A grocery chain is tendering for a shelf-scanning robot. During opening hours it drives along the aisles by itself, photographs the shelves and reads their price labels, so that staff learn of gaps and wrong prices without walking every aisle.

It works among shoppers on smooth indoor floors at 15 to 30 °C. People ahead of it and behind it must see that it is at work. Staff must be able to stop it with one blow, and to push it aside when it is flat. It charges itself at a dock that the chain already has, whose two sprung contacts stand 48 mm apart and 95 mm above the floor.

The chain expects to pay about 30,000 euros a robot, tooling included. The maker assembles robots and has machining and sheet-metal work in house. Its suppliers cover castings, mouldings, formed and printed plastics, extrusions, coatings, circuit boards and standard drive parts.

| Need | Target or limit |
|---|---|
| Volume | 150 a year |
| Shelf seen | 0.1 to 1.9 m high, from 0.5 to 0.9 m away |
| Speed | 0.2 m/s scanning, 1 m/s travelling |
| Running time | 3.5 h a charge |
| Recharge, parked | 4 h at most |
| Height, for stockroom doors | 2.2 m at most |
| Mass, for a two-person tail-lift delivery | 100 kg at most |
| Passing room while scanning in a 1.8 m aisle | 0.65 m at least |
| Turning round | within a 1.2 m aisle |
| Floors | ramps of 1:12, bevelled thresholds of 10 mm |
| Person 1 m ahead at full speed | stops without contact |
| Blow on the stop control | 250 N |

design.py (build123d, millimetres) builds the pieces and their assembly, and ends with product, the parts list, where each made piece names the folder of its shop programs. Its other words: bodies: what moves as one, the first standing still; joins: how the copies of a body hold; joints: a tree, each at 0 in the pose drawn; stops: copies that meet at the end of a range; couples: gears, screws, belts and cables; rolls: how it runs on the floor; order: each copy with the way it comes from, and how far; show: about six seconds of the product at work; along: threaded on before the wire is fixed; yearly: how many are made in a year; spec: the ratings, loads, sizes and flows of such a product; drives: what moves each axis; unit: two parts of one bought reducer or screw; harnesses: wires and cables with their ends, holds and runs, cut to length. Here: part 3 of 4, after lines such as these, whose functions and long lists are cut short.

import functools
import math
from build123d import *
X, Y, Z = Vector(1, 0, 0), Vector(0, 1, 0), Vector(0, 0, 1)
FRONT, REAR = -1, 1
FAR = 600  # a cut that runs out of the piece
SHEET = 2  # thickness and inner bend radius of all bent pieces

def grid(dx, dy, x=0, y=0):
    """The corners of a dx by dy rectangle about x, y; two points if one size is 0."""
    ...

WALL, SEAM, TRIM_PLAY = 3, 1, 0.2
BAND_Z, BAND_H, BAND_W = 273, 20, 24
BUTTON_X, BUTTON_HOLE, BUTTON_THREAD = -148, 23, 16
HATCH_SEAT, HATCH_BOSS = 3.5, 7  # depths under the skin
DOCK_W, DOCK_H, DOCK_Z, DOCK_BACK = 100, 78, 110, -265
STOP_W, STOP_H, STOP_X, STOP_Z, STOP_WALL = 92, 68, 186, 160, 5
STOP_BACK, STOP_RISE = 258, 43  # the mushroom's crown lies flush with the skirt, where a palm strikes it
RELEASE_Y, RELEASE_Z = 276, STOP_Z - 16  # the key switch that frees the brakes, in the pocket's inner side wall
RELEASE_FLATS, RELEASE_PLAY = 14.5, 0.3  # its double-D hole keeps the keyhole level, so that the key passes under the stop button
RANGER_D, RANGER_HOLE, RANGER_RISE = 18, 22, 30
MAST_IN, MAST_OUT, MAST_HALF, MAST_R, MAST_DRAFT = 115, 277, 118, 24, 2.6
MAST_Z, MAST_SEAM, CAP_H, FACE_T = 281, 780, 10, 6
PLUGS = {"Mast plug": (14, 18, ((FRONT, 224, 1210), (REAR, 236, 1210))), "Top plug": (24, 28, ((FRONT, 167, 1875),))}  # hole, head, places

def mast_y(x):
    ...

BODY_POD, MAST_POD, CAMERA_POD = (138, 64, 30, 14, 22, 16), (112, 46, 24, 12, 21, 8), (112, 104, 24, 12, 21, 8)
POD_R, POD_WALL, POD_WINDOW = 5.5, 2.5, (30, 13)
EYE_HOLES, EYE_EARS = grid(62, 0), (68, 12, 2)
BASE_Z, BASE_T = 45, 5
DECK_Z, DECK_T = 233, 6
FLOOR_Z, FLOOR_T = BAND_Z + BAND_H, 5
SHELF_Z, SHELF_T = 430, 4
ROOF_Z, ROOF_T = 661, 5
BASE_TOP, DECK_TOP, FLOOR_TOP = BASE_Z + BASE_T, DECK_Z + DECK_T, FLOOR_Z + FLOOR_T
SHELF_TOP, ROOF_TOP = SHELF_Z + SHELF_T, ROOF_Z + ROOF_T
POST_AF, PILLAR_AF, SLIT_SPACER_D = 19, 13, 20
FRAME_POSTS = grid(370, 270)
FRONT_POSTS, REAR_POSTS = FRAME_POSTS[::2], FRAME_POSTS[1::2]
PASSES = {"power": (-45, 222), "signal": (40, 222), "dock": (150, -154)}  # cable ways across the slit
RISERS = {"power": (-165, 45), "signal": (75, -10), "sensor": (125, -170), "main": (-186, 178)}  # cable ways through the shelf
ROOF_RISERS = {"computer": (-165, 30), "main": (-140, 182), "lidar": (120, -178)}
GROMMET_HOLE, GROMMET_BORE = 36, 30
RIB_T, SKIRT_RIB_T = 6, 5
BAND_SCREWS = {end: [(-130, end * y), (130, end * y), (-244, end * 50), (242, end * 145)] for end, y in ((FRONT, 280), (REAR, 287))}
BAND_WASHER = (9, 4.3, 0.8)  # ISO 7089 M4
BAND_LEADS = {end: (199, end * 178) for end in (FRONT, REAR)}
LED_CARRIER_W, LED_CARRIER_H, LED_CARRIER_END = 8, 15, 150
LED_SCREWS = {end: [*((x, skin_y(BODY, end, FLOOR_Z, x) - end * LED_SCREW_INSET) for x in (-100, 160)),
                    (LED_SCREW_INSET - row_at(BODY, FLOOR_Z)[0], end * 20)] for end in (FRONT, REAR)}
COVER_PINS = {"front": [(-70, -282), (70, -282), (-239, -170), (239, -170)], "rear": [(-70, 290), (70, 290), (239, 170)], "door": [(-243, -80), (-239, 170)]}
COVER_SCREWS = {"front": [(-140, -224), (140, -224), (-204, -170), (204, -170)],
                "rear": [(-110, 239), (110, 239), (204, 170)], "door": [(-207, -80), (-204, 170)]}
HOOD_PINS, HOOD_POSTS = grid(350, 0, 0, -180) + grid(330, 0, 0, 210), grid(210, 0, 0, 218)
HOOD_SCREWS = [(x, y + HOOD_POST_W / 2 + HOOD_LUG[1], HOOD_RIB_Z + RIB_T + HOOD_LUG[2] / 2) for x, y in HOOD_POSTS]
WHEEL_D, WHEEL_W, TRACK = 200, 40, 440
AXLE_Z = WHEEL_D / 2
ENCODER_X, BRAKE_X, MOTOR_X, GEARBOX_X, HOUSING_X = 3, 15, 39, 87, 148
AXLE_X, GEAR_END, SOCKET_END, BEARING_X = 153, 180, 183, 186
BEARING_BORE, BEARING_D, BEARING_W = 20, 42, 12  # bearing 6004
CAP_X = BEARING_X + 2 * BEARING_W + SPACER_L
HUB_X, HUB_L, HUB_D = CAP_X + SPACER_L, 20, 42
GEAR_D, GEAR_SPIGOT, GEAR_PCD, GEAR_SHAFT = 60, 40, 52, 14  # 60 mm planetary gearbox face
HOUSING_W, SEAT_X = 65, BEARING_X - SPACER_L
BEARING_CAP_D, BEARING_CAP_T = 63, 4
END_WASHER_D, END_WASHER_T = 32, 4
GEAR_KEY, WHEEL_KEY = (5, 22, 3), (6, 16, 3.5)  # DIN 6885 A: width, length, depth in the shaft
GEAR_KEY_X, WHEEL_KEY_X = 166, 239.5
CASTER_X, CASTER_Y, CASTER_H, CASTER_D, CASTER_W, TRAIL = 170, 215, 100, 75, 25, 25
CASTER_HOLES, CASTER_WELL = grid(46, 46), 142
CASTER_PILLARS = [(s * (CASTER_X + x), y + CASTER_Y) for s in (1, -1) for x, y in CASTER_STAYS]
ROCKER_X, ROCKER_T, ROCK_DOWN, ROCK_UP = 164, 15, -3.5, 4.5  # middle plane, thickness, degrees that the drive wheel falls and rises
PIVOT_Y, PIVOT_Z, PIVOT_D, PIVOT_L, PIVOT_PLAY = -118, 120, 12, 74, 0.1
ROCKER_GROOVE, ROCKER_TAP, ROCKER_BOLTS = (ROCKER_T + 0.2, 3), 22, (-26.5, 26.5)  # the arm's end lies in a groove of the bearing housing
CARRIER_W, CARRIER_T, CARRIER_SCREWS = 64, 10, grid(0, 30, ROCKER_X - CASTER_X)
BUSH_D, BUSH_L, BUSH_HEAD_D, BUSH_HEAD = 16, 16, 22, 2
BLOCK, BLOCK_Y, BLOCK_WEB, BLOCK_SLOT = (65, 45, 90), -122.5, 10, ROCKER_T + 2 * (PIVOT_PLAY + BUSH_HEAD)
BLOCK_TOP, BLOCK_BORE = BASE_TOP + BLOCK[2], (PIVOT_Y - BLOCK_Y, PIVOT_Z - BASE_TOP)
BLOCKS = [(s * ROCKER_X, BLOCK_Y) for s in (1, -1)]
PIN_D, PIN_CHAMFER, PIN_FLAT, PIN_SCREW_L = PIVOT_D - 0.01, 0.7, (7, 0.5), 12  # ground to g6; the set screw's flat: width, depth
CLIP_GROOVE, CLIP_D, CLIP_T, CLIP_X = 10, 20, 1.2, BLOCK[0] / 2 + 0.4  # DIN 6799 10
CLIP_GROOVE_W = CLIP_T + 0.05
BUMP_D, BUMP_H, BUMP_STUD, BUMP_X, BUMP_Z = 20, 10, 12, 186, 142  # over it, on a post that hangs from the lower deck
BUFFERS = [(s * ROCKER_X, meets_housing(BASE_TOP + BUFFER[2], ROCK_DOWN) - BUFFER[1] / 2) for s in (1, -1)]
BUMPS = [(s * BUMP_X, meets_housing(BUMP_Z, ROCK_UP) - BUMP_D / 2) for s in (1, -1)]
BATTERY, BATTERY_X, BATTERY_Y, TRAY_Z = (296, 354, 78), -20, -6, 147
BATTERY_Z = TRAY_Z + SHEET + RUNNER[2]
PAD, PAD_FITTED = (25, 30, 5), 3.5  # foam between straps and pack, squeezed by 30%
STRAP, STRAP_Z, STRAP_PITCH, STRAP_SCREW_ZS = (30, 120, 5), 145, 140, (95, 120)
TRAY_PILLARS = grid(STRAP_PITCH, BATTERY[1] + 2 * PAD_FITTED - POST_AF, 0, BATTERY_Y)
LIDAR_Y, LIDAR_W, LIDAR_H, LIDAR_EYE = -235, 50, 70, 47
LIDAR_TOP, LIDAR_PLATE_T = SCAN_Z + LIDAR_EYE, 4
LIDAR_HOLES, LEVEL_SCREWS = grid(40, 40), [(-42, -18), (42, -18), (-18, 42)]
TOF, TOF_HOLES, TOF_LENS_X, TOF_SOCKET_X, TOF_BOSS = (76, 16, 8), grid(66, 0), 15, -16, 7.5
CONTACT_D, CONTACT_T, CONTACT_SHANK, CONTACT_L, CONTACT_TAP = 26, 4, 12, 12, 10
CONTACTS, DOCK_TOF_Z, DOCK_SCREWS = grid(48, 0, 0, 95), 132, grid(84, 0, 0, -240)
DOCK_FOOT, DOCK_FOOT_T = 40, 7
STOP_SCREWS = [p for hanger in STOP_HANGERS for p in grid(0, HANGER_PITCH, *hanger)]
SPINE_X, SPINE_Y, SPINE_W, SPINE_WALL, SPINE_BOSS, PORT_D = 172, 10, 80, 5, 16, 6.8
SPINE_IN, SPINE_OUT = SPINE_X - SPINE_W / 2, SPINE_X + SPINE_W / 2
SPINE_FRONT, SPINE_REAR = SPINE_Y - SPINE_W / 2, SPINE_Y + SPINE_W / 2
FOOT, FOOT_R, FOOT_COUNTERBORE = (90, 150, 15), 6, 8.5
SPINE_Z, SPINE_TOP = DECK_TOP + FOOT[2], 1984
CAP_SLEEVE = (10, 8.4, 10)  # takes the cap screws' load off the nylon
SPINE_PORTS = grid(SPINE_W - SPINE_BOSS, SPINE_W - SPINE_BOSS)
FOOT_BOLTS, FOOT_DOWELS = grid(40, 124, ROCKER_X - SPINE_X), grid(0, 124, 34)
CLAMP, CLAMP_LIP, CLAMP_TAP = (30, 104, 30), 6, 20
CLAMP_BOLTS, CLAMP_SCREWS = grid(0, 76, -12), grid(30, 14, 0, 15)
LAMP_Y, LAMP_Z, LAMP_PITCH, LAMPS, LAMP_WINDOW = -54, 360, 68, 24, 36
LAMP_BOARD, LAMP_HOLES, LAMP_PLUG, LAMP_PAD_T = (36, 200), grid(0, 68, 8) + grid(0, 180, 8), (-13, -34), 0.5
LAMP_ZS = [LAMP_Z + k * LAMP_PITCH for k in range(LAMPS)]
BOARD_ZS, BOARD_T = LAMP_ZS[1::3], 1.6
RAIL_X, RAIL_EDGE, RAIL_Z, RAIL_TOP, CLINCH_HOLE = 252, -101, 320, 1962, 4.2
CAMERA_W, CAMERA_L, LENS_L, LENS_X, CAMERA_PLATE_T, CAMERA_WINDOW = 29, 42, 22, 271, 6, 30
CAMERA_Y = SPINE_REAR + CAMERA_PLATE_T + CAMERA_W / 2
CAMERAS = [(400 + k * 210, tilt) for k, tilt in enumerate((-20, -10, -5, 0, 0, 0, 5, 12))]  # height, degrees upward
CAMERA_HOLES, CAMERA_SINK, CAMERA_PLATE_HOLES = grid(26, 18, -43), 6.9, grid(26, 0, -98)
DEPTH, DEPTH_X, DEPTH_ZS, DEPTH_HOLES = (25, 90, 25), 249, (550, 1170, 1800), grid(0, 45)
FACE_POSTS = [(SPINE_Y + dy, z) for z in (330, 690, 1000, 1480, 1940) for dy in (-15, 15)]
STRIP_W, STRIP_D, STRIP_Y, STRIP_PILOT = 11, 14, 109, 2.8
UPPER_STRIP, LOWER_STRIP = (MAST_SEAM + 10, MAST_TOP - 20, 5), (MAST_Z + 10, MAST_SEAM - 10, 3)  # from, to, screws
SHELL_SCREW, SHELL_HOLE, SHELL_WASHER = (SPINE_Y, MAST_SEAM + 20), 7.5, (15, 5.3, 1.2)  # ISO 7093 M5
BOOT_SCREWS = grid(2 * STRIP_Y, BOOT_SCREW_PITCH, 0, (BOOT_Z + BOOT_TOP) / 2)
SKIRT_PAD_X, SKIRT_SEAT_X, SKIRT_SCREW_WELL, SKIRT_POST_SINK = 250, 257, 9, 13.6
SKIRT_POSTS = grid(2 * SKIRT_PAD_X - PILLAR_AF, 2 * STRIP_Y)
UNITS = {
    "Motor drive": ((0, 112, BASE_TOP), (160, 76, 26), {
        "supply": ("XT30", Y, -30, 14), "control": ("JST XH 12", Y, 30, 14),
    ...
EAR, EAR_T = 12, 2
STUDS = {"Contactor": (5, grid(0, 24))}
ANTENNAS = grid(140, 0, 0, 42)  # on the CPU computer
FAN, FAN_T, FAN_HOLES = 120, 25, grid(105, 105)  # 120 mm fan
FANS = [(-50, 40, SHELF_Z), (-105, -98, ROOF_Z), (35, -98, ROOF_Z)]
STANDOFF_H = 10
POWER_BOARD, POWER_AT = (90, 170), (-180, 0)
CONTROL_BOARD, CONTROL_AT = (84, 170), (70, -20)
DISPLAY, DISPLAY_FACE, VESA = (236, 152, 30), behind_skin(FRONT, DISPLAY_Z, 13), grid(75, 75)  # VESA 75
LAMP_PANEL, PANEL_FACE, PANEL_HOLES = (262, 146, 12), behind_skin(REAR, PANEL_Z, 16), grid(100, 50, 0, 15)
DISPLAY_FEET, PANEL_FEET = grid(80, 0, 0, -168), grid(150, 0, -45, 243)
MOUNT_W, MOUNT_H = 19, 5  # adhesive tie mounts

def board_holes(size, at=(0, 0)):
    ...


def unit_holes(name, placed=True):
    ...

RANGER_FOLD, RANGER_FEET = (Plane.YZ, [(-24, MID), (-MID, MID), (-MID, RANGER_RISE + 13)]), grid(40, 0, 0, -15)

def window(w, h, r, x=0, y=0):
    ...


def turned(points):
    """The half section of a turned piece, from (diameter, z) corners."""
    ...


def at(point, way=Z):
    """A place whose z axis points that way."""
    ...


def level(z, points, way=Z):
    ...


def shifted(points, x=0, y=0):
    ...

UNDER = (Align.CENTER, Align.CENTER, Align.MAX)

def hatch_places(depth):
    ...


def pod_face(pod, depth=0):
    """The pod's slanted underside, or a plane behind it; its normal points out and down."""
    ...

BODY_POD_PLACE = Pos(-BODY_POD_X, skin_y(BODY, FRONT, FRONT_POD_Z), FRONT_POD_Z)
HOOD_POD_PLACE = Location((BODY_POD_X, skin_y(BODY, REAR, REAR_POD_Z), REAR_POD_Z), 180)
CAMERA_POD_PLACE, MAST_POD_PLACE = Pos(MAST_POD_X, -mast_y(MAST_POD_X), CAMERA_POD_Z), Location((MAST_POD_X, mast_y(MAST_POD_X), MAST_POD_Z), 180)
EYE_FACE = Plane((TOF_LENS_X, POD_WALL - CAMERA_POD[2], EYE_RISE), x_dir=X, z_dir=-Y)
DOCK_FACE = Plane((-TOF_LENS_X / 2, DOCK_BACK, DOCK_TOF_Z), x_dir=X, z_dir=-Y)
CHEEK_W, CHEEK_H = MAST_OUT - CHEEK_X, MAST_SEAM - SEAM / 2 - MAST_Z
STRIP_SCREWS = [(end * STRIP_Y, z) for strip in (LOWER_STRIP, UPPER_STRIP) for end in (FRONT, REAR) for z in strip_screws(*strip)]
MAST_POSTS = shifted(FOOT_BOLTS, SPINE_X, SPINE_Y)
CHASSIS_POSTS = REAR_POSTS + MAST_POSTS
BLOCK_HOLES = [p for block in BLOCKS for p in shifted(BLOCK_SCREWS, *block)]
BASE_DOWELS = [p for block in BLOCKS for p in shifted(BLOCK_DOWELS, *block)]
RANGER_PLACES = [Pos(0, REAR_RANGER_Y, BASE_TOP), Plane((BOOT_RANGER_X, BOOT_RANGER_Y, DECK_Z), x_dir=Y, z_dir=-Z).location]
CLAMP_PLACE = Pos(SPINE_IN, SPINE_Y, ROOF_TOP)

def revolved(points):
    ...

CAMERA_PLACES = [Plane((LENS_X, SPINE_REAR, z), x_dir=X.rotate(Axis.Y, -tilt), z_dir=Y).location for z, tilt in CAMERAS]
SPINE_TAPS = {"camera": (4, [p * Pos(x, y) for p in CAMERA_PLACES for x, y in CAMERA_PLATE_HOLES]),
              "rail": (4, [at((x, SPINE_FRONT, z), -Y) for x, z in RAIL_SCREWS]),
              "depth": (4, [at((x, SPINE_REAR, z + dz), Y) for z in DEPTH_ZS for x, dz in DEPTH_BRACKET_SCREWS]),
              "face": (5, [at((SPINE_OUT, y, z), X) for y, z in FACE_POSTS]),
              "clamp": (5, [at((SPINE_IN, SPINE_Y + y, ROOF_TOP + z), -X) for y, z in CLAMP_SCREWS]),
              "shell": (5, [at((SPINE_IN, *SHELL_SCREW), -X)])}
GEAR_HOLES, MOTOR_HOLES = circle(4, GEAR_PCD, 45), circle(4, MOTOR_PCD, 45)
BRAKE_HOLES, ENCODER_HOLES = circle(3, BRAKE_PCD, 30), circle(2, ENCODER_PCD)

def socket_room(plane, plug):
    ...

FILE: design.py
def barbed(d, wall, length):
    """The outside of a sleeve that snaps behind a wall."""
    return [(d - 1, -length), (d + 1.2, -wall - 0.3), (d, -wall - 0.3), (d, 0)]


BUTTON_SOCKET = Plane((0, 0, -28), x_dir=X, z_dir=-Z)


def panel_switch(head, plug):
    back = BUTTON_SOCKET.origin.Z
    with BuildPart() as switch:
        revolve(turned([(0, back), (14, back), (14, -14), (BUTTON_THREAD, -14), (BUTTON_THREAD, 0), *head]), Axis.Z)
        add(socket_room(BUTTON_SOCKET, plug), mode=Mode.SUBTRACT)
    return switch.part


def make_start_button():
    return panel_switch([(20, 0), (20, 17), (18, 18), (15, 18), (15, 16.5), (13, 16.5), (13, 18), (0, 18)], "JST GH 6")


def make_release_switch():
    with BuildPart() as switch:
        add(panel_switch([(19, 0), (17, 2), (13, 2), (13, 1.5), (0, 1.5)], "JST PH 4"))
        extrude(window(1.6, 7, 0.5), 12, both=True, mode=Mode.SUBTRACT)  # keyhole; the key stays with the staff
        with BuildSketch():
            with Locations(*grid(RELEASE_FLATS + BUTTON_THREAD, 0)):
                Rectangle(BUTTON_THREAD, BUTTON_THREAD)
        extrude(amount=-FAR, mode=Mode.SUBTRACT)
    return switch.part


RANGER_SOCKET = Plane((0, 0, -22), x_dir=X, z_dir=-Z)


def make_ranger():
    with BuildPart() as ranger:
        revolve(turned([(0, -22), (RANGER_D, -22), (RANGER_D, 0), (23, 0), (23, 11), (12, 11), (10, 9), (0, 9)]), Axis.Z)
        add(socket_room(RANGER_SOCKET, "JST PH 3"), mode=Mode.SUBTRACT)
    return ranger.part


def make_nut(thread, af, height):
    with BuildPart() as nut:
        with BuildSketch():
            RegularPolygon(af / 2, 6, major_radius=False)
            Circle(thread / 2, mode=Mode.SUBTRACT)
        extrude(amount=height)
    return nut.part


def make_standoff(thread, af, length, stud):
    with BuildPart() as standoff:
        with BuildSketch():
            RegularPolygon(af / 2, 6, major_radius=False)
        extrude(amount=length)
        Cylinder(thread / 2, stud, align=UNDER)
        with Locations((0, 0, length)):
            Hole(thread / 2, 2.4 * thread)
    return standoff.part


def make_antenna():
    return revolved([(0, -6), (6, -6), (6, 0), (10, 0), (10, 25), (7, 105), (0, 107)])


def make_reflector():
    return revolved([(14, 0), (20, 0), (34, 20), (32, 20)])


def make_grommet(plate_t):
    bore, d = GROMMET_BORE, GROMMET_HOLE
    return revolved([(bore, -2), (d + 4, -2), (d + 4, 0), (d, 0), (d, plate_t), (d + 4, plate_t), (d + 4, plate_t + 2), (bore, plate_t + 2)])


def make_hole_plug(name):
    hole, head, _ = PLUGS[name]
    return revolved([(0, 0), (hole - 2.5, 0), (hole - 2.5, -9), *barbed(hole - 0.2, WALL + 1, 9), (head, 0), (head - 2, 1.2), (0, 1.6)])


def make_tie_mount():
    with BuildPart() as mount:
        extrude(window(MOUNT_W, MOUNT_W, 2), 1.5)
        extrude(window(9, 9, 1), MOUNT_H)
        with Locations((0, 0, 2.6)):
            Box(10, 4.5, 2, mode=Mode.SUBTRACT)
            Box(4.5, 10, 2, mode=Mode.SUBTRACT)
    return mount.part


def make_insert():
    return revolved([(4, 0), (5, 0), (5, -8), (4, -8)])


def make_clinch_nut():
    return revolved([(3, -0.9), (CLINCH_HOLE, -0.9), (CLINCH_HOLE, 0), (6.3, 0), (6.3, 1.5), (3, 1.5)])


def make_pin(d, length):
    return revolved([(0, 0), (0.8 * d, 0), (d, d / 10), (d, length - d / 10), (0.8 * d, length), (0, length)])


CAP_HEAD, BUTTON_HEAD = {3: 5.5, 4: 7, 5: 8.5, 6: 10, 8: 13}, {3: 5.7, 4: 7.6, 5: 9.5, 6: 10.5, 8: 14}


@functools.cache
def make_screw(size):
    kind, d, length = screw_sizes(size)
    pan = BUTTON_HEAD.get(d, 1.89 * d)
    head = {"ISO4762": [(d, 0), (CAP_HEAD.get(d, 0), 0), (CAP_HEAD.get(d, 0), 0.9 * d), (CAP_HEAD.get(d, 0) * 0.9, d), (0, d)],
            "ISO7380": [(d, 0), (pan, 0), (pan, 0.08 * d), (0.9 * pan, 0.22 * d), (0.41 * pan + 0.2, 0.55 * d), (0, 0.55 * d)],
            "TAPPING": [(d, 0), (pan, 0), (pan, 0.48 * d), (0.67 * pan, 0.83 * d), (0, 0.83 * d)],
            "ISO10642": [(d, -0.62 * d), (2.24 * d, 0), (0, 0)]}.get(kind, [(d, 0), (0, 0)])
    point, cone = (0.2 * d, 0.8 * d) if kind == "TAPPING" else (0.8 * d, 0.1 * d)
    with BuildPart() as screw:
        revolve(turned([(0, -length), (point, -length), (d, cone - length), *head]), Axis.Z)
        if kind != "ROD":
            with BuildSketch(Plane.XY.offset(head[-1][1])):
                RegularPolygon((0.4 if kind == "ISO4762" else 0.28) * d, 6, major_radius=False)
            extrude(amount=-0.4 * d, mode=Mode.SUBTRACT)
    return screw.part


def screw_sizes(size):
    kind, numbers = size.split()
    return kind, *map(float, numbers.lstrip("M").split("x"))


# ================================================================ Where each copy stands
HOME = [Location()]
DRIVES = [Rot(0, 0, turn) * Location((0, 0, AXLE_Z), (0, 90, 0)) for turn in (0, 180)]  # left, right
MOTORS = [DRIVES[0], DRIVES[1] * Rot(0, 0, 180)]  # both with their leads to the rear, and the housing's groove in front
CASTER_NAMES = ("front left", "front right", "rear left", "rear right")
CASTERS = [(s * CASTER_X, end * CASTER_Y) for end in (FRONT, REAR) for s in (1, -1)]
FACE = Plane.YZ.offset(MAST_OUT).location

TOF_PLACES = [place * face.offset(-POD_WALL - TOF_BOSS).location for place, face in (
    (BODY_POD_PLACE, pod_face(BODY_POD)), (HOOD_POD_PLACE, pod_face(BODY_POD)), (CAMERA_POD_PLACE, pod_face(CAMERA_POD)),
    (MAST_POD_PLACE, pod_face(MAST_POD)), (Location(), DOCK_FACE))]
LAMP_PLACES = [Plane((RAIL_X, LAMP_Y, z), x_dir=Y, z_dir=X).location for z in BOARD_ZS]
DEPTH_PLACES = [Plane((DEPTH_X, SPINE_Y, z), x_dir=Y, z_dir=X).location for z in DEPTH_ZS]
RANGERS = [place * at((0, 0, RANGER_RISE), Y) for place in RANGER_PLACES]
CONTACT_PLACES = [at((x, DOCK_BACK, z), -Y) for x, z in CONTACTS]
STOP_PLACE = at((STOP_X, STOP_BACK, STOP_Z), Y)
RELEASE_PLACE = at((STOP_X - STOP_W / 2, RELEASE_Y, RELEASE_Z), X)
EYE_PLACE = CAMERA_POD_PLACE * EYE_FACE.location
PIVOTS = [Plane((x, PIVOT_Y, PIVOT_Z), x_dir=Z, z_dir=X).location for x, _ in BLOCKS]
CARRIER_PLACES = [Location((*p, CASTER_H), turn) for p, turn in zip(CASTERS, (0, 180))]
STRAP_PLACES = [Plane((x, y + math.copysign(POST_AF / 2, y), STRAP_Z), x_dir=X * -y, z_dir=Y * y).location for x, y in TRAY_PILLARS]
START_PLACE = PANEL_FACE.location * Pos(-BUTTON_X, 0, -LAMP_PANEL[2])
BOARD_POSTS = board_holes(POWER_BOARD, POWER_AT) + board_holes(CONTROL_BOARD, CONTROL_AT)
SHELL_SPACER = SPINE_IN - MAST_IN - WALL
CAP_PORTS = level(SPINE_TOP, shifted(SPINE_PORTS[::3], SPINE_X, SPINE_Y))
RING_T = 1  # room for a ring terminal under a screw


def on(places, z=0, points=((0, 0),), way=Z):
    """Places on each of the given ones, z along its axis."""
    return [place * (Pos(x, y, z) if way == Z else at((x, y, z), way)) for place in places for x, y in points]


def either_way_up(centres, z, thickness):
    """A flat piece that serves on the other side when turned over."""
    return [Pos(*centres[0], z), Location((*centres[1], z + thickness), (0, 180, 0))]


def strip_places(z0, z1, _):
    return [Location((MAST_OUT, end * STRIP_Y, (z0 + z1) / 2), (90 - 90 * end, 0, 0)) for end in (FRONT, REAR)]


def cheek_place(end):
    along = X.rotate(Axis.Z, end * MAST_DRAFT)
    outer = Vector(MAST_OUT - TRIM_PLAY, end * MAST_HALF, MAST_Z + CHEEK_H / 2) - along * CHEEK_W / 2
    return Plane(outer, x_dir=along, z_dir=(Y * -end).rotate(Axis.Z, end * MAST_DRAFT)).location


# Adhesive tie mounts: the copy that each sticks on, where, and the way it faces
DATA_X, DATA_TIE_DROP, TOP_TIE_PITCH = SPINE_IN + 11, 75, 134
TOP_TIES = 9
MOUNTS = {name: (copy, (*point, z), way) for copy, z, way, points in (
    ("Base plate-1", BASE_TOP, Z, dict(base_rear=(-30, 200), base_signal=(30, 195))),
    ("Battery tray-1", TRAY_Z, -Z, dict(tray_a=(20, -145), tray_b=(105, -154), brakes=(0, 115))),
    ("Lower deck-1", DECK_Z, -Z, dict(deck_a=(105, 200), deck_b=(148, 135))),
    ("Body floor-1", FLOOR_TOP, Z, dict(main=(-112, 115), fields_a=(4, -130), fields_b=(0, -10),
                                        front_a=(50, -135), front_b=(150, -192), rear_a=(5, 90), rear_b=(12, 145), rear_c=(130, 135))),
    ("Shelf-1", SHELF_Z, -Z, dict(supply=(-163, 5), sensors=(70, -173), panel_a=(5, 215), panel_b=(-140, 215), shelf_main=(-135, 178))),
    ("Shelf-1", SHELF_TOP, Z, dict(data=(90, 70), data_b=(22, 60))),
    ("Top deck-1", ROOF_Z, -Z, dict(fans_a=(70, -12), fans_b=(12, -14), fans_c=(-110, -6))),
    ("Top deck-1", ROOF_TOP, Z, dict(roof_supply=(-155, 85), roof_can=(-110, 22), roof_main=(-80, 187), roof_lidar=(108, -90))))
    for name, point in points.items()}
MOUNTS |= {f"spine{k}": ("Spine-1", (DATA_X, SPINE_REAR, z - DATA_TIE_DROP), Y) for k, (z, _) in enumerate(CAMERAS[1:], 2)}
MOUNTS |= {f"top{k}": ("Spine-1", (DATA_X + 7, SPINE_FRONT, MAST_SEAM + k * TOP_TIE_PITCH), -Y) for k in range(TOP_TIES)}
MOUNTS["lamps"] = ("Spine-1", (DATA_X + 12, SPINE_FRONT, RAIL_Z + 15), -Y)

WHITE, LIGHT, GREY, BLACK, DARK = "#ecebe7 plastic", "#c9cacb plastic", "#73767e plastic", "#141416 plastic", "#3c3d3f plastic"
ALU, SHEET_ALU, STEEL = "aluminium 6061-T6", "aluminium 5052-H32", "mild steel S235"
# name: material, finish, places
MADE = {
    "Base plate": (STEEL, "black paint", [Pos(0, 0, BASE_Z)]),
    "Lower deck": (ALU, "black anodised aluminium", [Pos(0, 0, DECK_Z)]),
    "Body floor": (ALU, "aluminium", [Pos(0, 0, FLOOR_Z)]),
    "Shelf": (ALU, "aluminium", [Pos(0, 0, SHELF_Z)]),
    "Top deck": (ALU, "black anodised aluminium", [Pos(0, 0, ROOF_Z)]),
    "Chassis post": (ALU, "aluminium", [Location((*p, BASE_TOP), 90 if p in MAST_POSTS else 0) for p in CHASSIS_POSTS]),
    "Front post": (ALU, "aluminium", [Pos(*p, BLOCK_TOP) for p in FRONT_POSTS]),
    "Bump post": (ALU, "aluminium", [Pos(*p, BUMP_Z + BUMP_H) for p in BUMPS]),
    "Skirt post": (ALU, "aluminium", [Location((*p, BASE_TOP), 90) for p in SKIRT_POSTS]),
    "Slit spacer": (ALU, "black anodised aluminium", level(DECK_TOP, FRAME_POSTS)),
    "Lower post": (ALU, "aluminium", level(FLOOR_TOP, FRAME_POSTS)),
    "Upper post": (ALU, "aluminium", level(SHELF_TOP, FRAME_POSTS)),
    "Hood post": (ALU, "black anodised aluminium", [Pos(*p, ROOF_TOP) for p in HOOD_POSTS]),
    "Hood pin": (ALU, "black anodised aluminium", level(ROOF_TOP, HOOD_PINS)),
    "Bearing housing": (ALU, "aluminium", MOTORS),
    "Bearing cap": (STEEL, "zinc steel", on(DRIVES, CAP_X)),
    "Axle": ("steel C45", "blackened steel", DRIVES),
    "Axle spacer": ("steel C45", "blackened steel", [d * Pos(0, 0, z) for d in DRIVES for z in (BEARING_X + BEARING_W, CAP_X)]),
    "Bearing spacer": ("steel C45", "blackened steel", [d * Pos(0, 0, z) for d in DRIVES for z in (SEAT_X, BEARING_X + BEARING_W)]),
    "Wheel hub": (ALU, "aluminium", DRIVES),
    "Tyre": ("TPU", "#4a4a4c rubber", on(DRIVES, TRACK / 2)),  # non-marking polyurethane, 80 Shore A
    "End washer": (STEEL, "zinc steel", on(DRIVES, HUB_X + HUB_L)),
    "Caster pillar": (ALU, "aluminium", level(BASE_TOP, CASTER_PILLARS)),
    "Caster mount": (ALU, "aluminium", either_way_up(CASTERS[2:], CASTER_H, CARRIER_T)),
    "Caster carrier": (STEEL, "zinc steel", CARRIER_PLACES),
    "Rocker arm": (ALU, "aluminium", [Plane((s * ROCKER_X - ROCKER_T / 2, 0, AXLE_Z), x_dir=Y, z_dir=X).location for s in (1, -1)]),
    "Pivot block": (ALU, "aluminium", [Pos(*p, BASE_TOP) for p in BLOCKS]),
    "Pivot pin": ("steel C45", "steel", PIVOTS),
    "Buffer": ("rubber NBR", "black rubber", [Pos(*p, BASE_TOP) for p in BUFFERS]),
    "Tray pillar": (ALU, "aluminium", [Pos(*p, BASE_TOP) for p in TRAY_PILLARS]),
    "Battery tray": ("galvanised steel DX51D", "zinc steel", [Pos(BATTERY_X, BATTERY_Y, TRAY_Z)]),
    "Battery strap": (STEEL, "zinc steel", STRAP_PLACES),
    "Dock pocket": ("PA12", "#2a2a2c plastic", HOME),
    "Charging contact": ("copper", "#5a5a58 nickel", CONTACT_PLACES),
    "Stop pocket": ("PA12", DARK, HOME),
    "Ranger bracket": (SHEET_ALU, "aluminium", RANGER_PLACES),
    "Lidar plate": (ALU, "aluminium", [Pos(0, LIDAR_Y, LIDAR_TOP)]),
    "Level spring": ("spring steel", "steel", level(FLOOR_TOP, shifted(LEVEL_SCREWS, 0, LIDAR_Y))),
    "Display bracket": (SHEET_ALU, "black anodised aluminium", HOME),
    "Panel bracket": (SHEET_ALU, "aluminium", HOME),
    "Power board": ("FR4", "green plastic", [Pos(*POWER_AT, FLOOR_TOP + STANDOFF_H)]),
    "Control board": ("FR4", "green plastic", [Pos(*CONTROL_AT, FLOOR_TOP + STANDOFF_H)]),
    "Lamp board": ("FR4", "white plastic", on(LAMP_PLACES, LAMP_PAD_T)),
    "Spine": ("aluminium 6063-T6", "aluminium", HOME),
    "Mast foot": (ALU, "black anodised aluminium", [Pos(SPINE_X, SPINE_Y, DECK_TOP)]),
    "Mast clamp": (ALU, "aluminium", [CLAMP_PLACE]),
    "Lamp rail": (SHEET_ALU, "aluminium", HOME),
    "Camera plate": (ALU, "black anodised aluminium", CAMERA_PLACES),
    "Depth bracket": (SHEET_ALU, "aluminium", [Pos(0, 0, z) for z in DEPTH_ZS]),
    "Front skirt": ("ABS", GREY, HOME),
    "Rear skirt": ("ABS", GREY, HOME),
    "Front skirt lid": ("ABS", BLACK, HOME),
    "Rear skirt lid": ("ABS", BLACK, HOME),
    "Front band": ("acrylic", "#f6f8ff plastic", HOME),
    "Rear band": ("acrylic", "#f6f8ff plastic", HOME),
    **{name: ("ABS", WHITE, HOME) for name in ("Front strip carrier", "Rear strip carrier")},
    "Front cover": ("ABS", LIGHT, HOME),
    "Rear cover": ("ABS", LIGHT, HOME),
    "Side cover": ("ABS", LIGHT, HOME),
    "Hood": ("ABS", LIGHT, HOME),
    "Hatch": ("PA12", LIGHT.replace("plastic", "paint"), HOME),
    "Hatch frame": ("PA12", BLACK, HOME),
    "Display pane": ("acrylic", "clear", HOME),
    "Rear pane": ("acrylic", "#ffffff plastic", HOME),
    **{name: ("PA12", WHITE, HOME) for name in ("Display frame", "Rear pane frame")},
    "Body pod": ("PA12", "#d6d7d7 paint", [BODY_POD_PLACE]),
    "Hood pod": ("PA12", "#d6d7d7 paint", [HOOD_POD_PLACE]),
    **{name: ("ABS", BLACK, HOME) for name in (
        "Front skirt rib", "Rear skirt rib", "Front foot rib", "Rear foot rib", "Side foot rib",
        "Front head rib", "Rear head rib", "Side head rib", "Hood rib", "Hood cleat")},
    "Mast shell": ("ABS", WHITE, HOME),
    "Mast cheek": ("ABS", WHITE, [cheek_place(FRONT), cheek_place(REAR)]),
    "Mast cap": ("PA12", WHITE.replace("plastic", "paint"), HOME),
    "Camera pod": ("PA12", WHITE.replace("plastic", "paint"), [CAMERA_POD_PLACE]),
    "Mast pod": ("PA12", WHITE.replace("plastic", "paint"), [MAST_POD_PLACE]),
    "Upper strip": ("ABS", BLACK, strip_places(*UPPER_STRIP)),
    "Lower strip": ("ABS", BLACK, strip_places(*LOWER_STRIP)),
    "Optical face": ("ABS", DARK, [FACE]),
    "Lamp pane": ("acrylic", "clear", [FACE * Pos(LAMP_Y, 0, -SHEET)]),
    "Camera pane": ("acrylic", "clear", [FACE * Pos(CAMERA_Y, 0, -SHEET)]),
    "Boot": ("PA12", WHITE.replace("plastic", "paint"), HOME),
    "Boot face": ("ABS", DARK, [FACE]),
    "Boot lid": ("PA12", BLACK, HOME),
    **{name: ("PA12", BLACK, [*HOME, Rot(0, 0, 180)]) for name in ("Front boot pad", "Rear boot pad")},
}


def tapped(d, points, z0, z1, male=False, pitch=None):
    pitch = pitch or {3: 0.5, 4: 0.7, 5: 0.8}[d]
    return [{"male": male, "d": d, "pitch": pitch, "from": [x, y, z0], "to": [x, y, z1]} for x, y in points]


def buy(what, places, finish=None, grams=None, threads=None, material=None):
    return {k: v for k, v in dict(bought=what, finish=finish, grams=grams, threads=threads, material=material).items() if v}, places


def unit(name, what, finish, grams, threads=None):
    top = UNITS[name][1][2]
    return buy(what, [Pos(*UNITS[name][0])], finish, grams, tapped(*STUDS[name], top, top - 10) if name in STUDS else threads)


CENTRE = [(0, 0)]
GEARBOX = "planetary gearbox 60 mm, two stages, 30:1, 20 Nm"
MOTOR = "brushless motor 24 V 100 W 3000 rpm, 0.32 Nm rated, 0.9 Nm peak, with Hall sensors"
BRAKE, ENCODER = "spring-applied brake 24 V 6 W 0.3 Nm", "incremental encoder 1024 lines 5 V"
CASTER = "swivel castor 75 mm, 60 kg, plate 60 x 60"
BEARINGS = [d * Pos(0, 0, z) for d in DRIVES for z in (BEARING_X, CAP_X - BEARING_W)]
BOUGHT = {
    "Gearbox case": buy(GEARBOX, DRIVES, "steel", 620, tapped(5, GEAR_HOLES, HOUSING_X, HOUSING_X - 11) + tapped(4, MOTOR_HOLES, GEARBOX_X, GEARBOX_X + 12)),
    "Gearbox output": buy(GEARBOX, DRIVES, "steel", 260),
    "Gearbox sun": buy(GEARBOX, DRIVES, "steel", 80),
    "Motor stator": buy(MOTOR, MOTORS, "black paint", 560, tapped(3, BRAKE_HOLES, MOTOR_X, MOTOR_X + 8)),
    "Motor rotor": buy(MOTOR, MOTORS, "steel", 210),
    "Brake": buy(BRAKE, MOTORS, "zinc steel", 300, tapped(3, ENCODER_HOLES, BRAKE_X, BRAKE_X + 8)),
    "Brake disc": buy(BRAKE, on(MOTORS, MOTOR_X - 8.8), "steel", 35),
    "Encoder": buy(ENCODER, MOTORS, BLACK, 20),
    "Code wheel": buy(ENCODER, on(MOTORS, ENCODER_X + 3.5), "aluminium", 5),
    "Bearing outer ring": buy("BEARING 6004", BEARINGS),  # 6004-2RS, sealed and greased for life
    "Bearing inner ring": buy("BEARING 6004", BEARINGS),
    "Gearbox key": buy("parallel key DIN 6885 A 5x5x22", [d * Plane((GEAR_SHAFT / 2 - GEAR_KEY[2], 0, GEAR_KEY_X), x_dir=Z, z_dir=X).location
                                                          for d in DRIVES], "steel", 4),
    "Wheel key": buy("parallel key DIN 6885 A 6x6x16", [d * Plane((BEARING_BORE / 2 - WHEEL_KEY[2], 0, WHEEL_KEY_X), x_dir=Z, z_dir=X).location
                                                        for d in DRIVES], "steel", 4),
    "Caster plate": buy(CASTER, [Pos(*p, CASTER_H - 3) for p in CASTERS], "zinc steel", 150),
    "Caster fork": buy(CASTER, [Pos(*p) for p in CASTERS], "zinc steel", 170),
    "Caster wheel": buy(CASTER, [at((x, y + TRAIL, CASTER_D / 2), X) for x, y in CASTERS], "#2c2c2e plastic", 140),
    "Pivot bush": buy("oil-filled sintered bronze flanged bush ISO 2795, 12 x 16 x 16",
                      [p * at((0, 0, s * BLOCK_SLOT / 2), Z * -s) for p in PIVOTS for s in (-1, 1)], "bronze", 12),
    "Pivot clip": buy("DIN6799 10", [p * Pos(0, 0, s * (CLIP_X + CLIP_GROOVE_W / 2) - CLIP_T / 2) * Rot(0, 0, 180) for p in PIVOTS for s in (-1, 1)]),
    "Bump stop": buy("rubber bump stop 20 x 10, 70 Shore A, with M6 x 12 stud", level(BUMP_Z + BUMP_H, BUMPS, -Z), "black rubber", 11,
                     tapped(6, CENTRE, 0, -BUMP_STUD, True, 1)),
    "Dowel": buy("ISO2338 6x12", level(DECK_Z, shifted(FOOT_DOWELS, SPINE_X, SPINE_Y)) + level(FLOOR_Z, sum(COVER_PINS.values(), []))),
    "Block dowel": buy("ISO2338 6x12", level(BASE_Z, BASE_DOWELS)),
    "Battery": buy("LiFePO4 battery pack 25.6 V 60 Ah with BMS protection, thermistor, 35 A fuse, coulomb-counting gauge on an isolated CAN port, "
                   "on/off button input that it reports on CAN, fused 1 A standby output that outlasts the main cut-off, "
                   "and fused reverse-blocking 25 A charge port", [Pos(BATTERY_X, BATTERY_Y, BATTERY_Z)], "#25508f plastic", 15000),
    "Battery pad": buy("self-adhesive EPDM foam pad 25 x 30 x 5", on(STRAP_PLACES, -PAD_FITTED, [(0, (STRAP[1] - PAD[1]) / 2 - 2)]),
                       "black rubber", 1, material="foam"),
    "Battery runner": buy("self-adhesive nylon glide strip 20 x 320 x 4", [Pos(*p, TRAY_Z + SHEET) for p in grid(STRAP_PITCH, 0, 0, BATTERY_Y)],
                          "white plastic", 29, material="PA6"),
    "Motor drive": unit("Motor drive", "dual brushless motor controller 24 V 2 x 15 A with bus precharge and an isolated control port: "
                        "12 V logic supply, CAN, two STO inputs, quick-stop input, ready output and both encoders' A and B", "black anodised aluminium", 450),
    "Breaker": unit("Breaker", "circuit breaker and service switch 48 V 30 A with finger-safe terminals", BLACK, 130),
    "Contactor": unit("Contactor", "DC contactor 48 V 50 A with mirror contact, coil 12 V with suppressor", BLACK, 190),
    "Converter": unit("Converter", "DC-DC converter 24 V to 12 V 10 A", "aluminium", 380),
    "Safety relay": unit("Safety relay", "programmable two-channel safety relay 12 V with CAN, stop inputs with monitored reset, scanner inputs with "
                         "automatic restart, speed monitor for two encoders, four field-select outputs, quick-stop output, feedback loop "
                         "and four delayed volt-free safety outputs 24 V 2 A with coil suppressors", "#e2c21c plastic", 210),
    "GPU computer": unit("GPU computer", "GPU computer 24 V 150 W with fan and wide-range input", "black anodised aluminium", 3800),
    "Network switch": unit("Network switch", "10-port PoE network switch 24 V 35 W with wide-range input", "#2f4a66 paint", 800),
    "CPU computer": unit("CPU computer", "navigation computer 24 V 45 W with Wi-Fi, isolated CAN and wide-range input",
                         "black anodised aluminium", 1400, tapped(6, ANTENNAS, 50, 42, pitch=0.7)),
    "Speaker": unit("Speaker", "enclosed speaker 8 ohm 3 W", BLACK, 40),
    "Antenna": buy("Wi-Fi stub antenna RP-SMA", on([Pos(*UNITS["CPU computer"][0])], UNITS["CPU computer"][1][2], ANTENNAS),
                   BLACK, 12, tapped(6, CENTRE, 0, -6, True, 0.7)),
    "Fan": buy("fan 120 x 25, 12 V 3 W", [Pos(x, y, z - FAN_T) for x, y, z in FANS], BLACK, 140),
    "Lidar": buy("2D lidar 360 deg 20 m, 12 V 4 W, Ethernet, with two protective-field outputs and four inputs that select among six fields",
                 [Location((0, LIDAR_Y, LIDAR_TOP), (0, 180, 0))], BLACK, 130, tapped(3, LIDAR_HOLES, 0, 8)),
    "ToF sensor": buy("time-of-flight depth sensor USB 5 V 1 W", TOF_PLACES, BLACK, 18),
    "Wide camera": buy("wide-angle camera module USB 5 V 1 W", [EYE_PLACE], BLACK, 45),
    "Camera": buy("GigE PoE camera 12 MP 3 W with M12 lens of 50 deg", on(CAMERA_PLACES, CAMERA_PLATE_T), BLACK, 100, tapped(3, CAMERA_HOLES, 0, 5)),
    "Depth sensor": buy("stereo depth sensor USB 5 V 2 W", DEPTH_PLACES, BLACK, 75, tapped(3, DEPTH_HOLES, 0, 6)),
    "Ranger": buy("laser range sensor M18, 12 V 0.5 W", RANGERS, BLACK, 25, tapped(RANGER_D, CENTRE, 0, -22, True, 1)),
    "Ranger nut": buy("sensor nut M18x1", on(RANGERS, -SHEET, way=-Z), "nickel", 7, tapped(RANGER_D, CENTRE, 0, 4, pitch=1)),
    "Display": buy("10.1 inch LCD monitor USB-C 5 V 6 W, VESA 75", [DISPLAY_FACE.location],
                   "#ffffff plastic", 750, tapped(4, VESA, -DISPLAY[2], 10 - DISPLAY[2])),
    "Rear lamp": buy("LED panel 12 V 5 W", [PANEL_FACE.location], "#ffffff plastic", 320, tapped(4, PANEL_HOLES, -LAMP_PANEL[2], 10 - LAMP_PANEL[2])),
    "Front light strip": buy("addressable RGB LED strip 12 V 5 W, LVTTL data, 0.8 m, self-adhesive", HOME, "white plastic", 30),
    "Rear light strip": buy("addressable RGB LED strip 12 V 5 W, LVTTL data, 0.78 m, self-adhesive", HOME, "white plastic", 30),
    "Thermal pad": buy("insulating silicone thermal pad 3 W/mK, die-cut 36 x 200 x 0.5", LAMP_PLACES, "#9aa0a8 rubber", 9, material="silicone"),
    "Reflector": buy("reflector 34 mm, 60 deg beam", [at((RAIL_X + LAMP_PAD_T + BOARD_T, LAMP_Y, z), X) for z in LAMP_ZS], "chrome", 3, material="PC"),
    "Stop button": buy("emergency stop button 22 mm, three NC contacts 24 V 3 A", [STOP_PLACE], "#c0282a plastic", 45, tapped(22, CENTRE, 0, -40, True, 1)),
    "Stop button nut": buy("panel nut M22x1", on([STOP_PLACE], -STOP_WALL, way=-Z), BLACK, 3, tapped(22, CENTRE, 0, 5, pitch=1)),
    "Start button": buy("push button 16 mm with guard collar, momentary, three NO contacts 24 V 1 A", [START_PLACE], "#77787a plastic", 12,
                        tapped(BUTTON_THREAD, CENTRE, 0, -14, True, 1)),
    "Start button nut": buy("panel nut M16x1", on([START_PLACE], -SHEET, way=-Z), "nickel", 3, tapped(BUTTON_THREAD, CENTRE, 0, 4, pitch=1)),
    "Release switch": buy("key switch 16 mm with two flats, flat key trapped when on, NO and NC contacts 24 V 2 A", [RELEASE_PLACE], DARK, 20,
                          tapped(BUTTON_THREAD, CENTRE, 0, -14, True, 1)),
    "Release switch nut": buy("panel nut M16x1", on([RELEASE_PLACE], -WALL, way=-Z), "nickel", 3, tapped(BUTTON_THREAD, CENTRE, 0, 4, pitch=1)),
    "Face standoff": buy("hex standoff M5 x 65 male-female", SPINE_TAPS["face"][1], "aluminium", 15,
                         tapped(5, CENTRE, 0, -6, True) + tapped(5, CENTRE, MAST_OUT - SPINE_OUT, MAST_OUT - SPINE_OUT - 12)),
    "Board standoff": buy("hex standoff M3 x 10 male-female", level(FLOOR_TOP, BOARD_POSTS), "brass", 2,
                          tapped(3, CENTRE, 0, -5, True) + tapped(3, CENTRE, STANDOFF_H, STANDOFF_H - 7)),
    "Shell spacer": buy("ABS spacer 15 x 8.2 x 14", SPINE_TAPS["shell"][1], BLACK, 2, material="ABS"),
    "Shell washer": buy("large washer ISO 7093, 5.3 x 15 x 1.2", on(SPINE_TAPS["shell"][1], SHELL_SPACER + WALL), "zinc steel", 1.5),
    "Cap sleeve": buy("steel compression limiter 10 x 8.4 x 10", CAP_PORTS, "zinc steel", 2),
    "Rail nut": buy("CLINCH M3", on(LAMP_PLACES, -SHEET, LAMP_HOLES, -Z)),
    "Deck grommet": buy("rubber grommet 30 x 36 x 6", level(DECK_Z, PASSES.values()), "black rubber", 5, material="rubber"),
    "Floor grommet": buy("rubber grommet 30 x 36 x 5", level(FLOOR_Z, [*PASSES.values(), *BAND_LEADS.values()]) + level(ROOF_Z, ROOF_RISERS.values()),
                         "black rubber", 5, material="rubber"),
    "Shelf grommet": buy("rubber grommet 30 x 36 x 4", level(SHELF_Z, RISERS.values()), "black rubber", 4, material="rubber"),
    **{name: buy(f"blanking plug for a {hole} mm hole", [at((x, end * mast_y(x + head / 2), z), Y * end) for end, x, z in places], BLACK, 2, material="LDPE")
       for name, (hole, head, places) in PLUGS.items()},
    "Band washer": buy("ISO7089 M4", level(BAND_Z, sum(BAND_SCREWS.values(), []), -Z)),
    "Tie mount": buy("self-adhesive cable tie mount 19 x 19", [at(point, way) for _, point, way in MOUNTS.values()], BLACK, 1, material="PA6"),
    "Insert": buy("INSERT M4x8", hatch_places(HATCH_BOSS) + level(DECK_Z, STOP_SCREWS)),
}

# name: size, places of the heads
# Machine screws and studs have a nylon locking patch, and those that clamp plastics are set at 1 Nm; terminal screws have lock washers
SCREWS = {
    "Gearbox screw": ("ISO4762 M5x85", on(DRIVES, CAP_X + BEARING_CAP_T, GEAR_HOLES)),
    "Motor screw": ("ISO4762 M4x16", on(DRIVES, GEARBOX_X - 6, MOTOR_HOLES, -Z)),
    "Brake screw": ("ISO4762 M3x30", on(MOTORS, BRAKE_X, BRAKE_HOLES, -Z)),
    "Encoder screw": ("ISO4762 M3x8", on(MOTORS, BRAKE_X - 2, ENCODER_HOLES, -Z)),
    "Wheel screw": ("ISO7380 M8x20", on(DRIVES, HUB_X + HUB_L + END_WASHER_T)),
    "Housing bolt": ("ISO4762 M6x80", [place * at((x, HOUSING_W / 2, ROCKER_X), Y) for place in MOTORS for x in ROCKER_BOLTS]),
    "Carrier screw": ("ISO7380 M6x30", on(CARRIER_PLACES, AXLE_Z + HOUSING_W / 2 - CASTER_H, CARRIER_SCREWS)),
    "Block screw": ("ISO4762 M6x20", level(BASE_Z, BLOCK_HOLES, -Z)),
    "Pin screw": (f"ISO4026 M6x{PIN_SCREW_L}", [p * at((PIVOT_D / 2 - PIN_FLAT[1] + PIN_SCREW_L, 0, 0), X) for p in PIVOTS]),
    "Block stud": ("ROD M8x30", level(BLOCK_TOP + 15, FRONT_POSTS)),
    "Post bolt": ("ISO4762 M8x20", level(BASE_Z, CHASSIS_POSTS, -Z)),
    "Pillar screw": ("ISO4762 M6x16", level(BASE_Z, CASTER_PILLARS + TRAY_PILLARS + SKIRT_POSTS, -Z)),
    "Skirt post screw": ("ISO10642 M6x16", level(DECK_TOP - 0.08, SKIRT_POSTS)),
    "Bump post screw": ("ISO10642 M6x16", level(DECK_TOP - 0.08, BUMPS)),
    "Mount screw": ("ISO4762 M6x20", level(CASTER_H + CARRIER_T, CASTER_PILLARS)),
    "Caster screw": ("ISO7380 M6x12", level(CASTER_H - 3, [p for c in CASTERS for p in shifted(CASTER_HOLES, *c)], -Z)),
    "Tray screw": ("ISO7380 M6x12", level(TRAY_Z + SHEET, TRAY_PILLARS)),
    "Strap screw": ("ISO4762 M6x16", on(STRAP_PLACES, STRAP[2], [(0, z - STRAP_Z) for z in STRAP_SCREW_ZS])),
    "Deck bolt": ("ISO7380 M8x20", level(ROOF_TOP, FRAME_POSTS)),
    "Slit stud": ("ROD M8x90", level(FLOOR_TOP + 12.5, FRAME_POSTS)),
    "Shelf stud": ("ROD M8x30", level(SHELF_TOP + 13, FRAME_POSTS)),
    "Unit screw": ("ISO7380 M4x8", [at((*p, where[2] + EAR_T)) for name, (where, _, _) in UNITS.items() for p in unit_holes(name)]),
    "Terminal screw": ("ISO7380 M5x8", [p for name, (_, points) in STUDS.items() for p in on([Pos(*UNITS[name][0])], UNITS[name][1][2] + RING_T, points)]),
    "Contact screw": ("ISO7380 M5x8", on(CONTACT_PLACES, -CONTACT_L - RING_T, way=-Z)),
    "Dock screw": ("ISO7380 M5x12", level(BASE_TOP + DOCK_FOOT_T, DOCK_SCREWS)),
    "Pocket screw": ("ISO7380 M4x12", level(DECK_TOP, STOP_SCREWS)),
    "Ranger screw": ("ISO7380 M4x6", on(RANGER_PLACES, SHEET, RANGER_FEET)),
    "Sensor screw": ("TAPPING 2.2x16", on(TOF_PLACES, -TOF[2], TOF_HOLES, -Z)),
    "Eye screw": ("TAPPING 2.2x9.5", on([EYE_PLACE], -TOF_BOSS - EYE_EARS[2], EYE_HOLES, -Z)),
    "Band screw": ("ISO7380 M4x25", level(BAND_Z - BAND_WASHER[2], sum(BAND_SCREWS.values(), []), -Z)),
    "Strip carrier screw": ("ISO7380 M3x20", level(FLOOR_Z - LED_CARRIER_H, sum(LED_SCREWS.values(), []), -Z)),
    "Lidar screw": ("ISO7380 M3x10", level(LIDAR_TOP + LIDAR_PLATE_T, shifted(LIDAR_HOLES, 0, LIDAR_Y))),
    "Level screw": ("ISO4762 M4x25", level(LIDAR_TOP + LIDAR_PLATE_T, shifted(LEVEL_SCREWS, 0, LIDAR_Y))),
    "Board screw": ("ISO7380 M3x6", level(FLOOR_TOP + STANDOFF_H + BOARD_T, BOARD_POSTS)),
    "Fan screw": ("ISO7380 M4x30", [p for x, y, z in FANS for p in level(z - FAN_T, shifted(FAN_HOLES, x, y), -Z)]),
    "Display screw": ("ISO7380 M4x8", on([DISPLAY_FACE.location], -DISPLAY[2] - SHEET, VESA, -Z)),
    "Lamp panel screw": ("ISO7380 M4x10", on([PANEL_FACE.location], -LAMP_PANEL[2] - SHEET, PANEL_HOLES, -Z)),
    "Bracket screw": ("ISO7380 M4x8", level(SHELF_TOP + SHEET, PANEL_FEET) + level(ROOF_TOP + SHEET, DISPLAY_FEET)),
    "Hood post screw": ("ISO7380 M5x16", level(ROOF_Z, HOOD_PINS + HOOD_POSTS, -Z)),
    "Spine bolt": ("ISO4762 M8x30", level(DECK_TOP + FOOT_COUNTERBORE, shifted(SPINE_PORTS, SPINE_X, SPINE_Y), -Z)),
    "Foot bolt": ("ISO4762 M8x35", level(SPINE_Z, MAST_POSTS)),
    "Clamp bolt": ("ISO4762 M8x20", on([CLAMP_PLACE], -ROOF_T, CLAMP_BOLTS, -Z)),
    "Clamp screw": ("ISO4762 M5x30", on(SPINE_TAPS["clamp"][1], CLAMP[0] - CLAMP_LIP)),
    "Rail screw": ("ISO7380 M4x8", on(SPINE_TAPS["rail"][1], SHEET)),

    "Lamp screw": ("ISO7380 M3x8", on(LAMP_PLACES, LAMP_PAD_T + BOARD_T, LAMP_HOLES)),
    "Camera screw": ("ISO10642 M3x10", on(CAMERA_PLACES, 0.09, CAMERA_HOLES, -Z)),
    "Camera plate screw": ("ISO7380 M4x12", on(SPINE_TAPS["camera"][1], CAMERA_PLATE_T)),
    "Depth sensor screw": ("ISO7380 M3x6", on(DEPTH_PLACES, -SHEET, DEPTH_HOLES, -Z)),
    "Depth bracket screw": ("ISO7380 M4x8", on(SPINE_TAPS["depth"][1], SHEET)),
    "Shell screw": ("ISO7380 M5x25", on(SPINE_TAPS["shell"][1], SHELL_SPACER + WALL + SHELL_WASHER[2])),
    "Cap screw": ("ISO7380 M8x25", on(CAP_PORTS, CAP_SLEEVE[2])),
    "Face screw": ("ISO7380 M5x16", on([FACE], FACE_T, FACE_POSTS)),
    "Edge screw": ("TAPPING 3.5x16", on([FACE], FACE_T, STRIP_SCREWS)),
    "Boot screw": ("ISO7380 M4x40", on([FACE], FACE_T, BOOT_SCREWS)),
    "Skirt screw": ("ISO7380 M4x16", [at((-SKIRT_SEAT_X, y, z), -X) for y, z in BOOT_SCREWS]),
    "Cover screw": ("ISO7380 M5x12", level(ROOF_TOP + RIB_T, sum(COVER_SCREWS.values(), []))),
    "Hood screw": ("ISO7380 M5x25", [at(p, Y) for p in HOOD_SCREWS]),
    "Hatch screw": ("ISO7380 M4x10", hatch_places(HATCH_SEAT)),
}
BLACK_SCREWS = ("Face screw", "Edge screw", "Boot screw", "Skirt screw", "Hatch screw")
PLACES = {name: row[-1] for table in (MADE, BOUGHT, SCREWS) for name, row in table.items()}


def placed(name, piece):
    return [place * piece for place in PLACES[name]]


def screws(name):
    return placed(name, make_screw(SCREWS[name][0]))


def copies(name, *numbers):
    return [f"{name}-{k}" for k in numbers or range(1, len(PLACES[name]) + 1)]


def share(name, k, of):
    """The k-th of so many equal shares of a piece's copies, counted from 0."""
    each = len(PLACES[name]) // of
    return copies(name)[k * each:(k + 1) * each]


# ================================================================ Bodies, joints and joins
SIDES = ("left", "right")
BODIES, JOINTS, JOINS, STOPS = {"chassis": ["Base plate-1"]}, [], [], []


def joint(name, kind, parent, point, axis, members, **more):
    BODIES[name] = members
    JOINTS.append({"name": name, "type": kind, "on": parent, "moves": name, "at": list(point), "axis": list(axis), **more})


def join(how, others, host):
    JOINS.extend([other, host, how] for other in others)


def own(k, *names):
    """The copies of those pieces on one side."""
    return [copy for name in names for copy in share(name, k, 2)]


for k, (side, s) in enumerate(zip(SIDES, (1, -1))):
    rocker = f"{side} rocker"
    joint(rocker, "hinge", "chassis", (s * ROCKER_X, PIVOT_Y, PIVOT_Z), X, own(
        k, "Rocker arm", "Pivot pin", "Pin screw", "Pivot clip", "Housing bolt", "Bearing housing", "Bearing cap", "Bearing outer ring", "Bearing spacer",
        "Gearbox case", "Gearbox screw", "Motor stator", "Motor screw", "Brake", "Brake screw", "Encoder", "Encoder screw", "Caster carrier", "Carrier screw")
        + [f"Caster plate-{k + 1}", *share("Caster screw", k, 4)], range=[ROCK_DOWN, ROCK_UP], holds_by="load")
    STOPS += [{"joint": rocker, "at": angle, "between": own(k, "Bearing housing", stop)} for angle, stop in ((ROCK_DOWN, "Buffer"), (ROCK_UP, "Bump stop"))]
    joint(f"{side} wheel", "hinge", rocker, (s * TRACK / 2, 0, AXLE_Z), X, own(
        k, "Wheel hub", "Tyre", "Axle", "Axle spacer", "Bearing inner ring", "Gearbox key", "Wheel key", "End washer", "Wheel screw", "Gearbox output"))
    joint(f"{side} rotor", "hinge", rocker, (s * GEARBOX_X, 0, AXLE_Z), X, own(k, "Motor rotor", "Gearbox sun", "Brake disc", "Code wheel"))
    join("press", own(k, "Pivot bush"), f"Pivot block-{k + 1}")
    join("press", own(k, "Bearing inner ring"), f"Axle-{k + 1}")
    join("overmould", own(k, "Tyre"), f"Wheel hub-{k + 1}")
    join("press", own(k, "Gearbox sun", "Brake disc", "Code wheel"), f"Motor rotor-{k + 1}")
for k, (name, (x, y)) in enumerate(zip(CASTER_NAMES, CASTERS)):
    joint(f"{name} swivel", "hinge", "chassis" if y > 0 else f"{SIDES[k]} rocker", (x, y, CASTER_H - 10), Z, [f"Caster fork-{k + 1}"])
    joint(f"{name} caster", "hinge", f"{name} swivel", (x, y + TRAIL, CASTER_D / 2), X, [f"Caster wheel-{k + 1}"])

# Covers are bonded with a gap-filling methacrylate; strips, pads, runners and tie mounts have their own adhesive
BONDED = {"Front skirt-1": ["Front skirt rib-1", "Front boot pad-1", "Rear boot pad-2"], "Front skirt rib-1": ["Front skirt lid-1"],
          "Rear skirt-1": ["Rear skirt rib-1", "Rear boot pad-1", "Front boot pad-2"], "Rear skirt rib-1": ["Rear skirt lid-1"],
          "Boot-1": ["Boot lid-1"], "Front cover-1": ["Front foot rib-1", "Front head rib-1", "Body pod-1"],
          "Rear cover-1": ["Rear foot rib-1", "Rear head rib-1", "Rear pane frame-1"], "Rear pane frame-1": ["Rear pane-1"],
          "Side cover-1": ["Side foot rib-1", "Side head rib-1"], "Hood-1": ["Hood rib-1", "Hood cleat-1", "Display frame-1", "Hood pod-1", "Hatch frame-1"],
          "Display frame-1": ["Display pane-1"], "Hood rib-1": ["Hatch frame-1"],
          "Mast shell-1": [*copies("Upper strip"), "Camera pod-1", "Mast pod-1", "Shell spacer-1"],
          "Upper strip-1": ["Camera pod-1"], "Upper strip-2": ["Mast pod-1"],
          "Mast cheek-1": ["Lower strip-1"], "Mast cheek-2": ["Lower strip-2"], "Optical face-1": ["Lamp pane-1", "Camera pane-1"],
          "Front strip carrier-1": ["Front light strip-1"], "Rear strip carrier-1": ["Rear light strip-1"], "Dock pocket-1": copies("Charging contact"),
          "Base plate-1": copies("Buffer"), "Battery tray-1": copies("Battery runner"), "Battery-1": copies("Battery pad"),
          **{board_copy: share("Reflector", k, len(BOARD_ZS)) for k, board_copy in enumerate(copies("Lamp board"))}}
for host, others in BONDED.items():
    join("glue", others, host)
for copy, (host, _, _) in zip(copies("Tie mount"), MOUNTS.values()):
    join("glue", [copy], host)
join("press", copies("Block dowel"), "Base plate-1")
join("press", copies("Dowel")[:2], "Lower deck-1")
join("press", copies("Dowel")[2:], "Body floor-1")
join("press", copies("Insert")[:4], "Hatch frame-1")  # knurled and set hot
join("press", copies("Insert")[4:], "Stop pocket-1")  # knurled and set hot
join("press", copies("Rail nut"), "Lamp rail-1")
join("snap", copies("Mast plug") + copies("Top plug"), "Mast shell-1")


# ================================================================ Order of assembly
def listed(what):
    return what if isinstance(what, list) else copies(what) if what in PLACES else [what]


def place_of(copy):
    name, _, number = copy.rpartition("-")
    return PLACES[name][int(number) - 1]


def put(what, way=None, travel=60):
    return [{"put": listed(what), **({"from": list(way), "travel": travel} if way else {})}]


def bring(what, *moves):
    return [{"put": listed(what), "path": [list(move) for move in moves]}]


def tip_in(what, foot, out):
    """A cover is set on its pins leaning outward, clear of the start button, and swung shut about its foot edge."""
    turn = {"at": list(out * foot + Z * FLOOR_TOP), "axis": list(Z.cross(out)), "angle": 2}
    return [bring(what, Z * 8, out * 200)[0] | {"turn": turn}]


def axial(what, travel=None, sense=1):
    """Copies that come in along their own axis, those of one direction in one step."""
    steps = {}
    for copy in listed(what):
        way = tuple(round(v * sense, 5) + 0 for v in Plane(place_of(copy)).z_dir)
        reach = travel or screw_sizes(SCREWS[copy.rpartition("-")[0]][0])[2] + 4
        steps.setdefault(way, {"put": [], "from": list(way), "travel": reach})["put"].append(copy)
    return list(steps.values())


def group(name, *steps):
    return [{"group": name, "steps": sum(steps, [])}]


def mounts_on(copy):
    return axial([f"Tie mount-{k + 1}" for k, mount in enumerate(MOUNTS.values()) if mount[0] == copy], 10)


def units_on(z):
    owners = [name for name in UNITS for _ in unit_holes(name)]
    return (put([f"{name}-1" for name in UNITS if UNITS[name][0][2] == z], Z, 100)
            + axial([f"Unit screw-{k + 1}" for k, name in enumerate(owners) if UNITS[name][0][2] == z]))


def tof_steps(k):
    return axial(f"ToF sensor-{k + 1}", 70, -1) + axial(share("Sensor screw", k, 5))


def drive_steps(k):
    out, side = X * (1 - 2 * k), SIDES[k]
    bearings = [[inner, outer] for inner, outer in zip(own(k, "Bearing inner ring"), own(k, "Bearing outer ring"))]
    return (group(f"{side} axle", put(own(k, "Axle")), put(bearings[0], out, 70), put(own(k, "Axle spacer")[0], out),
                  put(own(k, "Bearing spacer")[1], out), put(bearings[1], out))
            # The brake's hub is pressed onto the bare motor, with the shaft's front end on the anvil, so that no bearing takes the force
            + group(f"{side} motor", put(own(k, "Motor stator", "Motor rotor")), put(own(k, "Brake", "Brake disc"), -out), axial(own(k, "Brake screw")),
                    put(own(k, "Encoder", "Code wheel"), -out), axial(own(k, "Encoder screw")))
            + group(f"{side} gearmotor", put(own(k, "Gearbox case", "Gearbox output", "Gearbox sun")), put(f"@{side} motor", -out),
                    axial(own(k, "Motor screw")), axial(own(k, "Gearbox key"), 40))
            + group(f"{side} wheel", put(own(k, "Wheel hub")), put(own(k, "Tyre"), out))
            + group(f"{side} drive", put(own(k, "Bearing housing")), put(own(k, "Bearing spacer")[0], out), put(f"@{side} axle", out, 80),
                    put(f"@{side} gearmotor", -out), put(own(k, "Bearing cap"), out), axial(own(k, "Gearbox screw")), put(own(k, "Axle spacer")[1], out),
                    axial(own(k, "Wheel key"), 60), put(f"@{side} wheel", out), put(own(k, "End washer"), out), axial(own(k, "Wheel screw"))))


def caster_steps(k):
    seat = put(f"Caster carrier-{k + 1}" if k < 2 else f"Caster mount-{k - 1}")
    return group(f"{CASTER_NAMES[k]} caster", seat, put([f"Caster {part}-{k + 1}" for part in ("plate", "fork", "wheel")], -Z),
                 axial(share("Caster screw", k, 4), 115))


def rocker_steps(k):
    """Each bush is lowered into the clevis and drawn into its cheek with a bolt."""
    side = SIDES[k]
    return group(f"{side} rocker", put(own(k, "Pivot block")), *(bring(bush, way * (BUSH_L - 1), Z * 40) for bush, way in zip(own(k, "Pivot bush"), (X, -X))),
                 put(own(k, "Rocker arm"), Z, 90), put(own(k, "Pivot pin"), X, 80), axial(own(k, "Pin screw")), put(own(k, "Pivot clip"), Z, 35),
                 put(f"@front {side} caster", -Z), axial(own(k, "Carrier screw")), put(f"@{side} drive", Y, 100), axial(own(k, "Housing bolt")))


def ranger_steps(k):
    return group(f"ranger {k}", put(f"Ranger bracket-{k}"), axial(f"Ranger-{k}", 30), axial(f"Ranger nut-{k}", 30))


MAST_STEPS = sum([
    *(group(f"camera {k}", put(f"Camera plate-{k}"), put(f"Camera-{k}", Y), axial(share("Camera screw", k - 1, len(CAMERAS))))
      for k in range(1, len(CAMERAS) + 1)),
    *(group(f"depth {k}", put(f"Depth bracket-{k}"), put(f"Depth sensor-{k}", X), axial(share("Depth sensor screw", k - 1, 3))) for k in (1, 2, 3)),
    group("lamp rail", put("Lamp rail"), axial("Rail nut", 10)),
    group("mast", put("Spine"), put("Mast foot", -Z), axial("Spine bolt"), put("@lamp rail", -Y), axial("Rail screw"),
          put("Thermal pad", X), put("Lamp board", X), axial("Lamp screw"), put("Reflector", X),
          *(put(f"@camera {k + 1}", Y) for k in range(len(CAMERAS))), axial("Camera plate screw"),
          *(put(f"@depth {k}", Y, 100) for k in (1, 2, 3)), axial("Depth bracket screw"), put("Face standoff", X, 80), mounts_on("Spine-1"))], [])

ORDER = sum([
    # Running gear
    drive_steps(0), drive_steps(1), *(caster_steps(k) for k in range(4)), rocker_steps(0), rocker_steps(1), ranger_steps(1), ranger_steps(2),
    group("dock", put("Dock pocket"), put("Charging contact", -Y), tof_steps(4)),
    put("Base plate"), put("Block dowel", Z), put("@dock", Z, 120), axial("Dock screw"), axial("Contact screw"),
    put("Buffer", Z), put("@left rocker", Z, 160), put("@right rocker", Z, 160), axial("Block screw"),
    put(copies("Caster pillar") + copies("Tray pillar") + copies("Skirt post"), Z), axial("Pillar screw"),
    put("@rear left caster", Z, 150), put("@rear right caster", Z, 150), axial("Mount screw"),
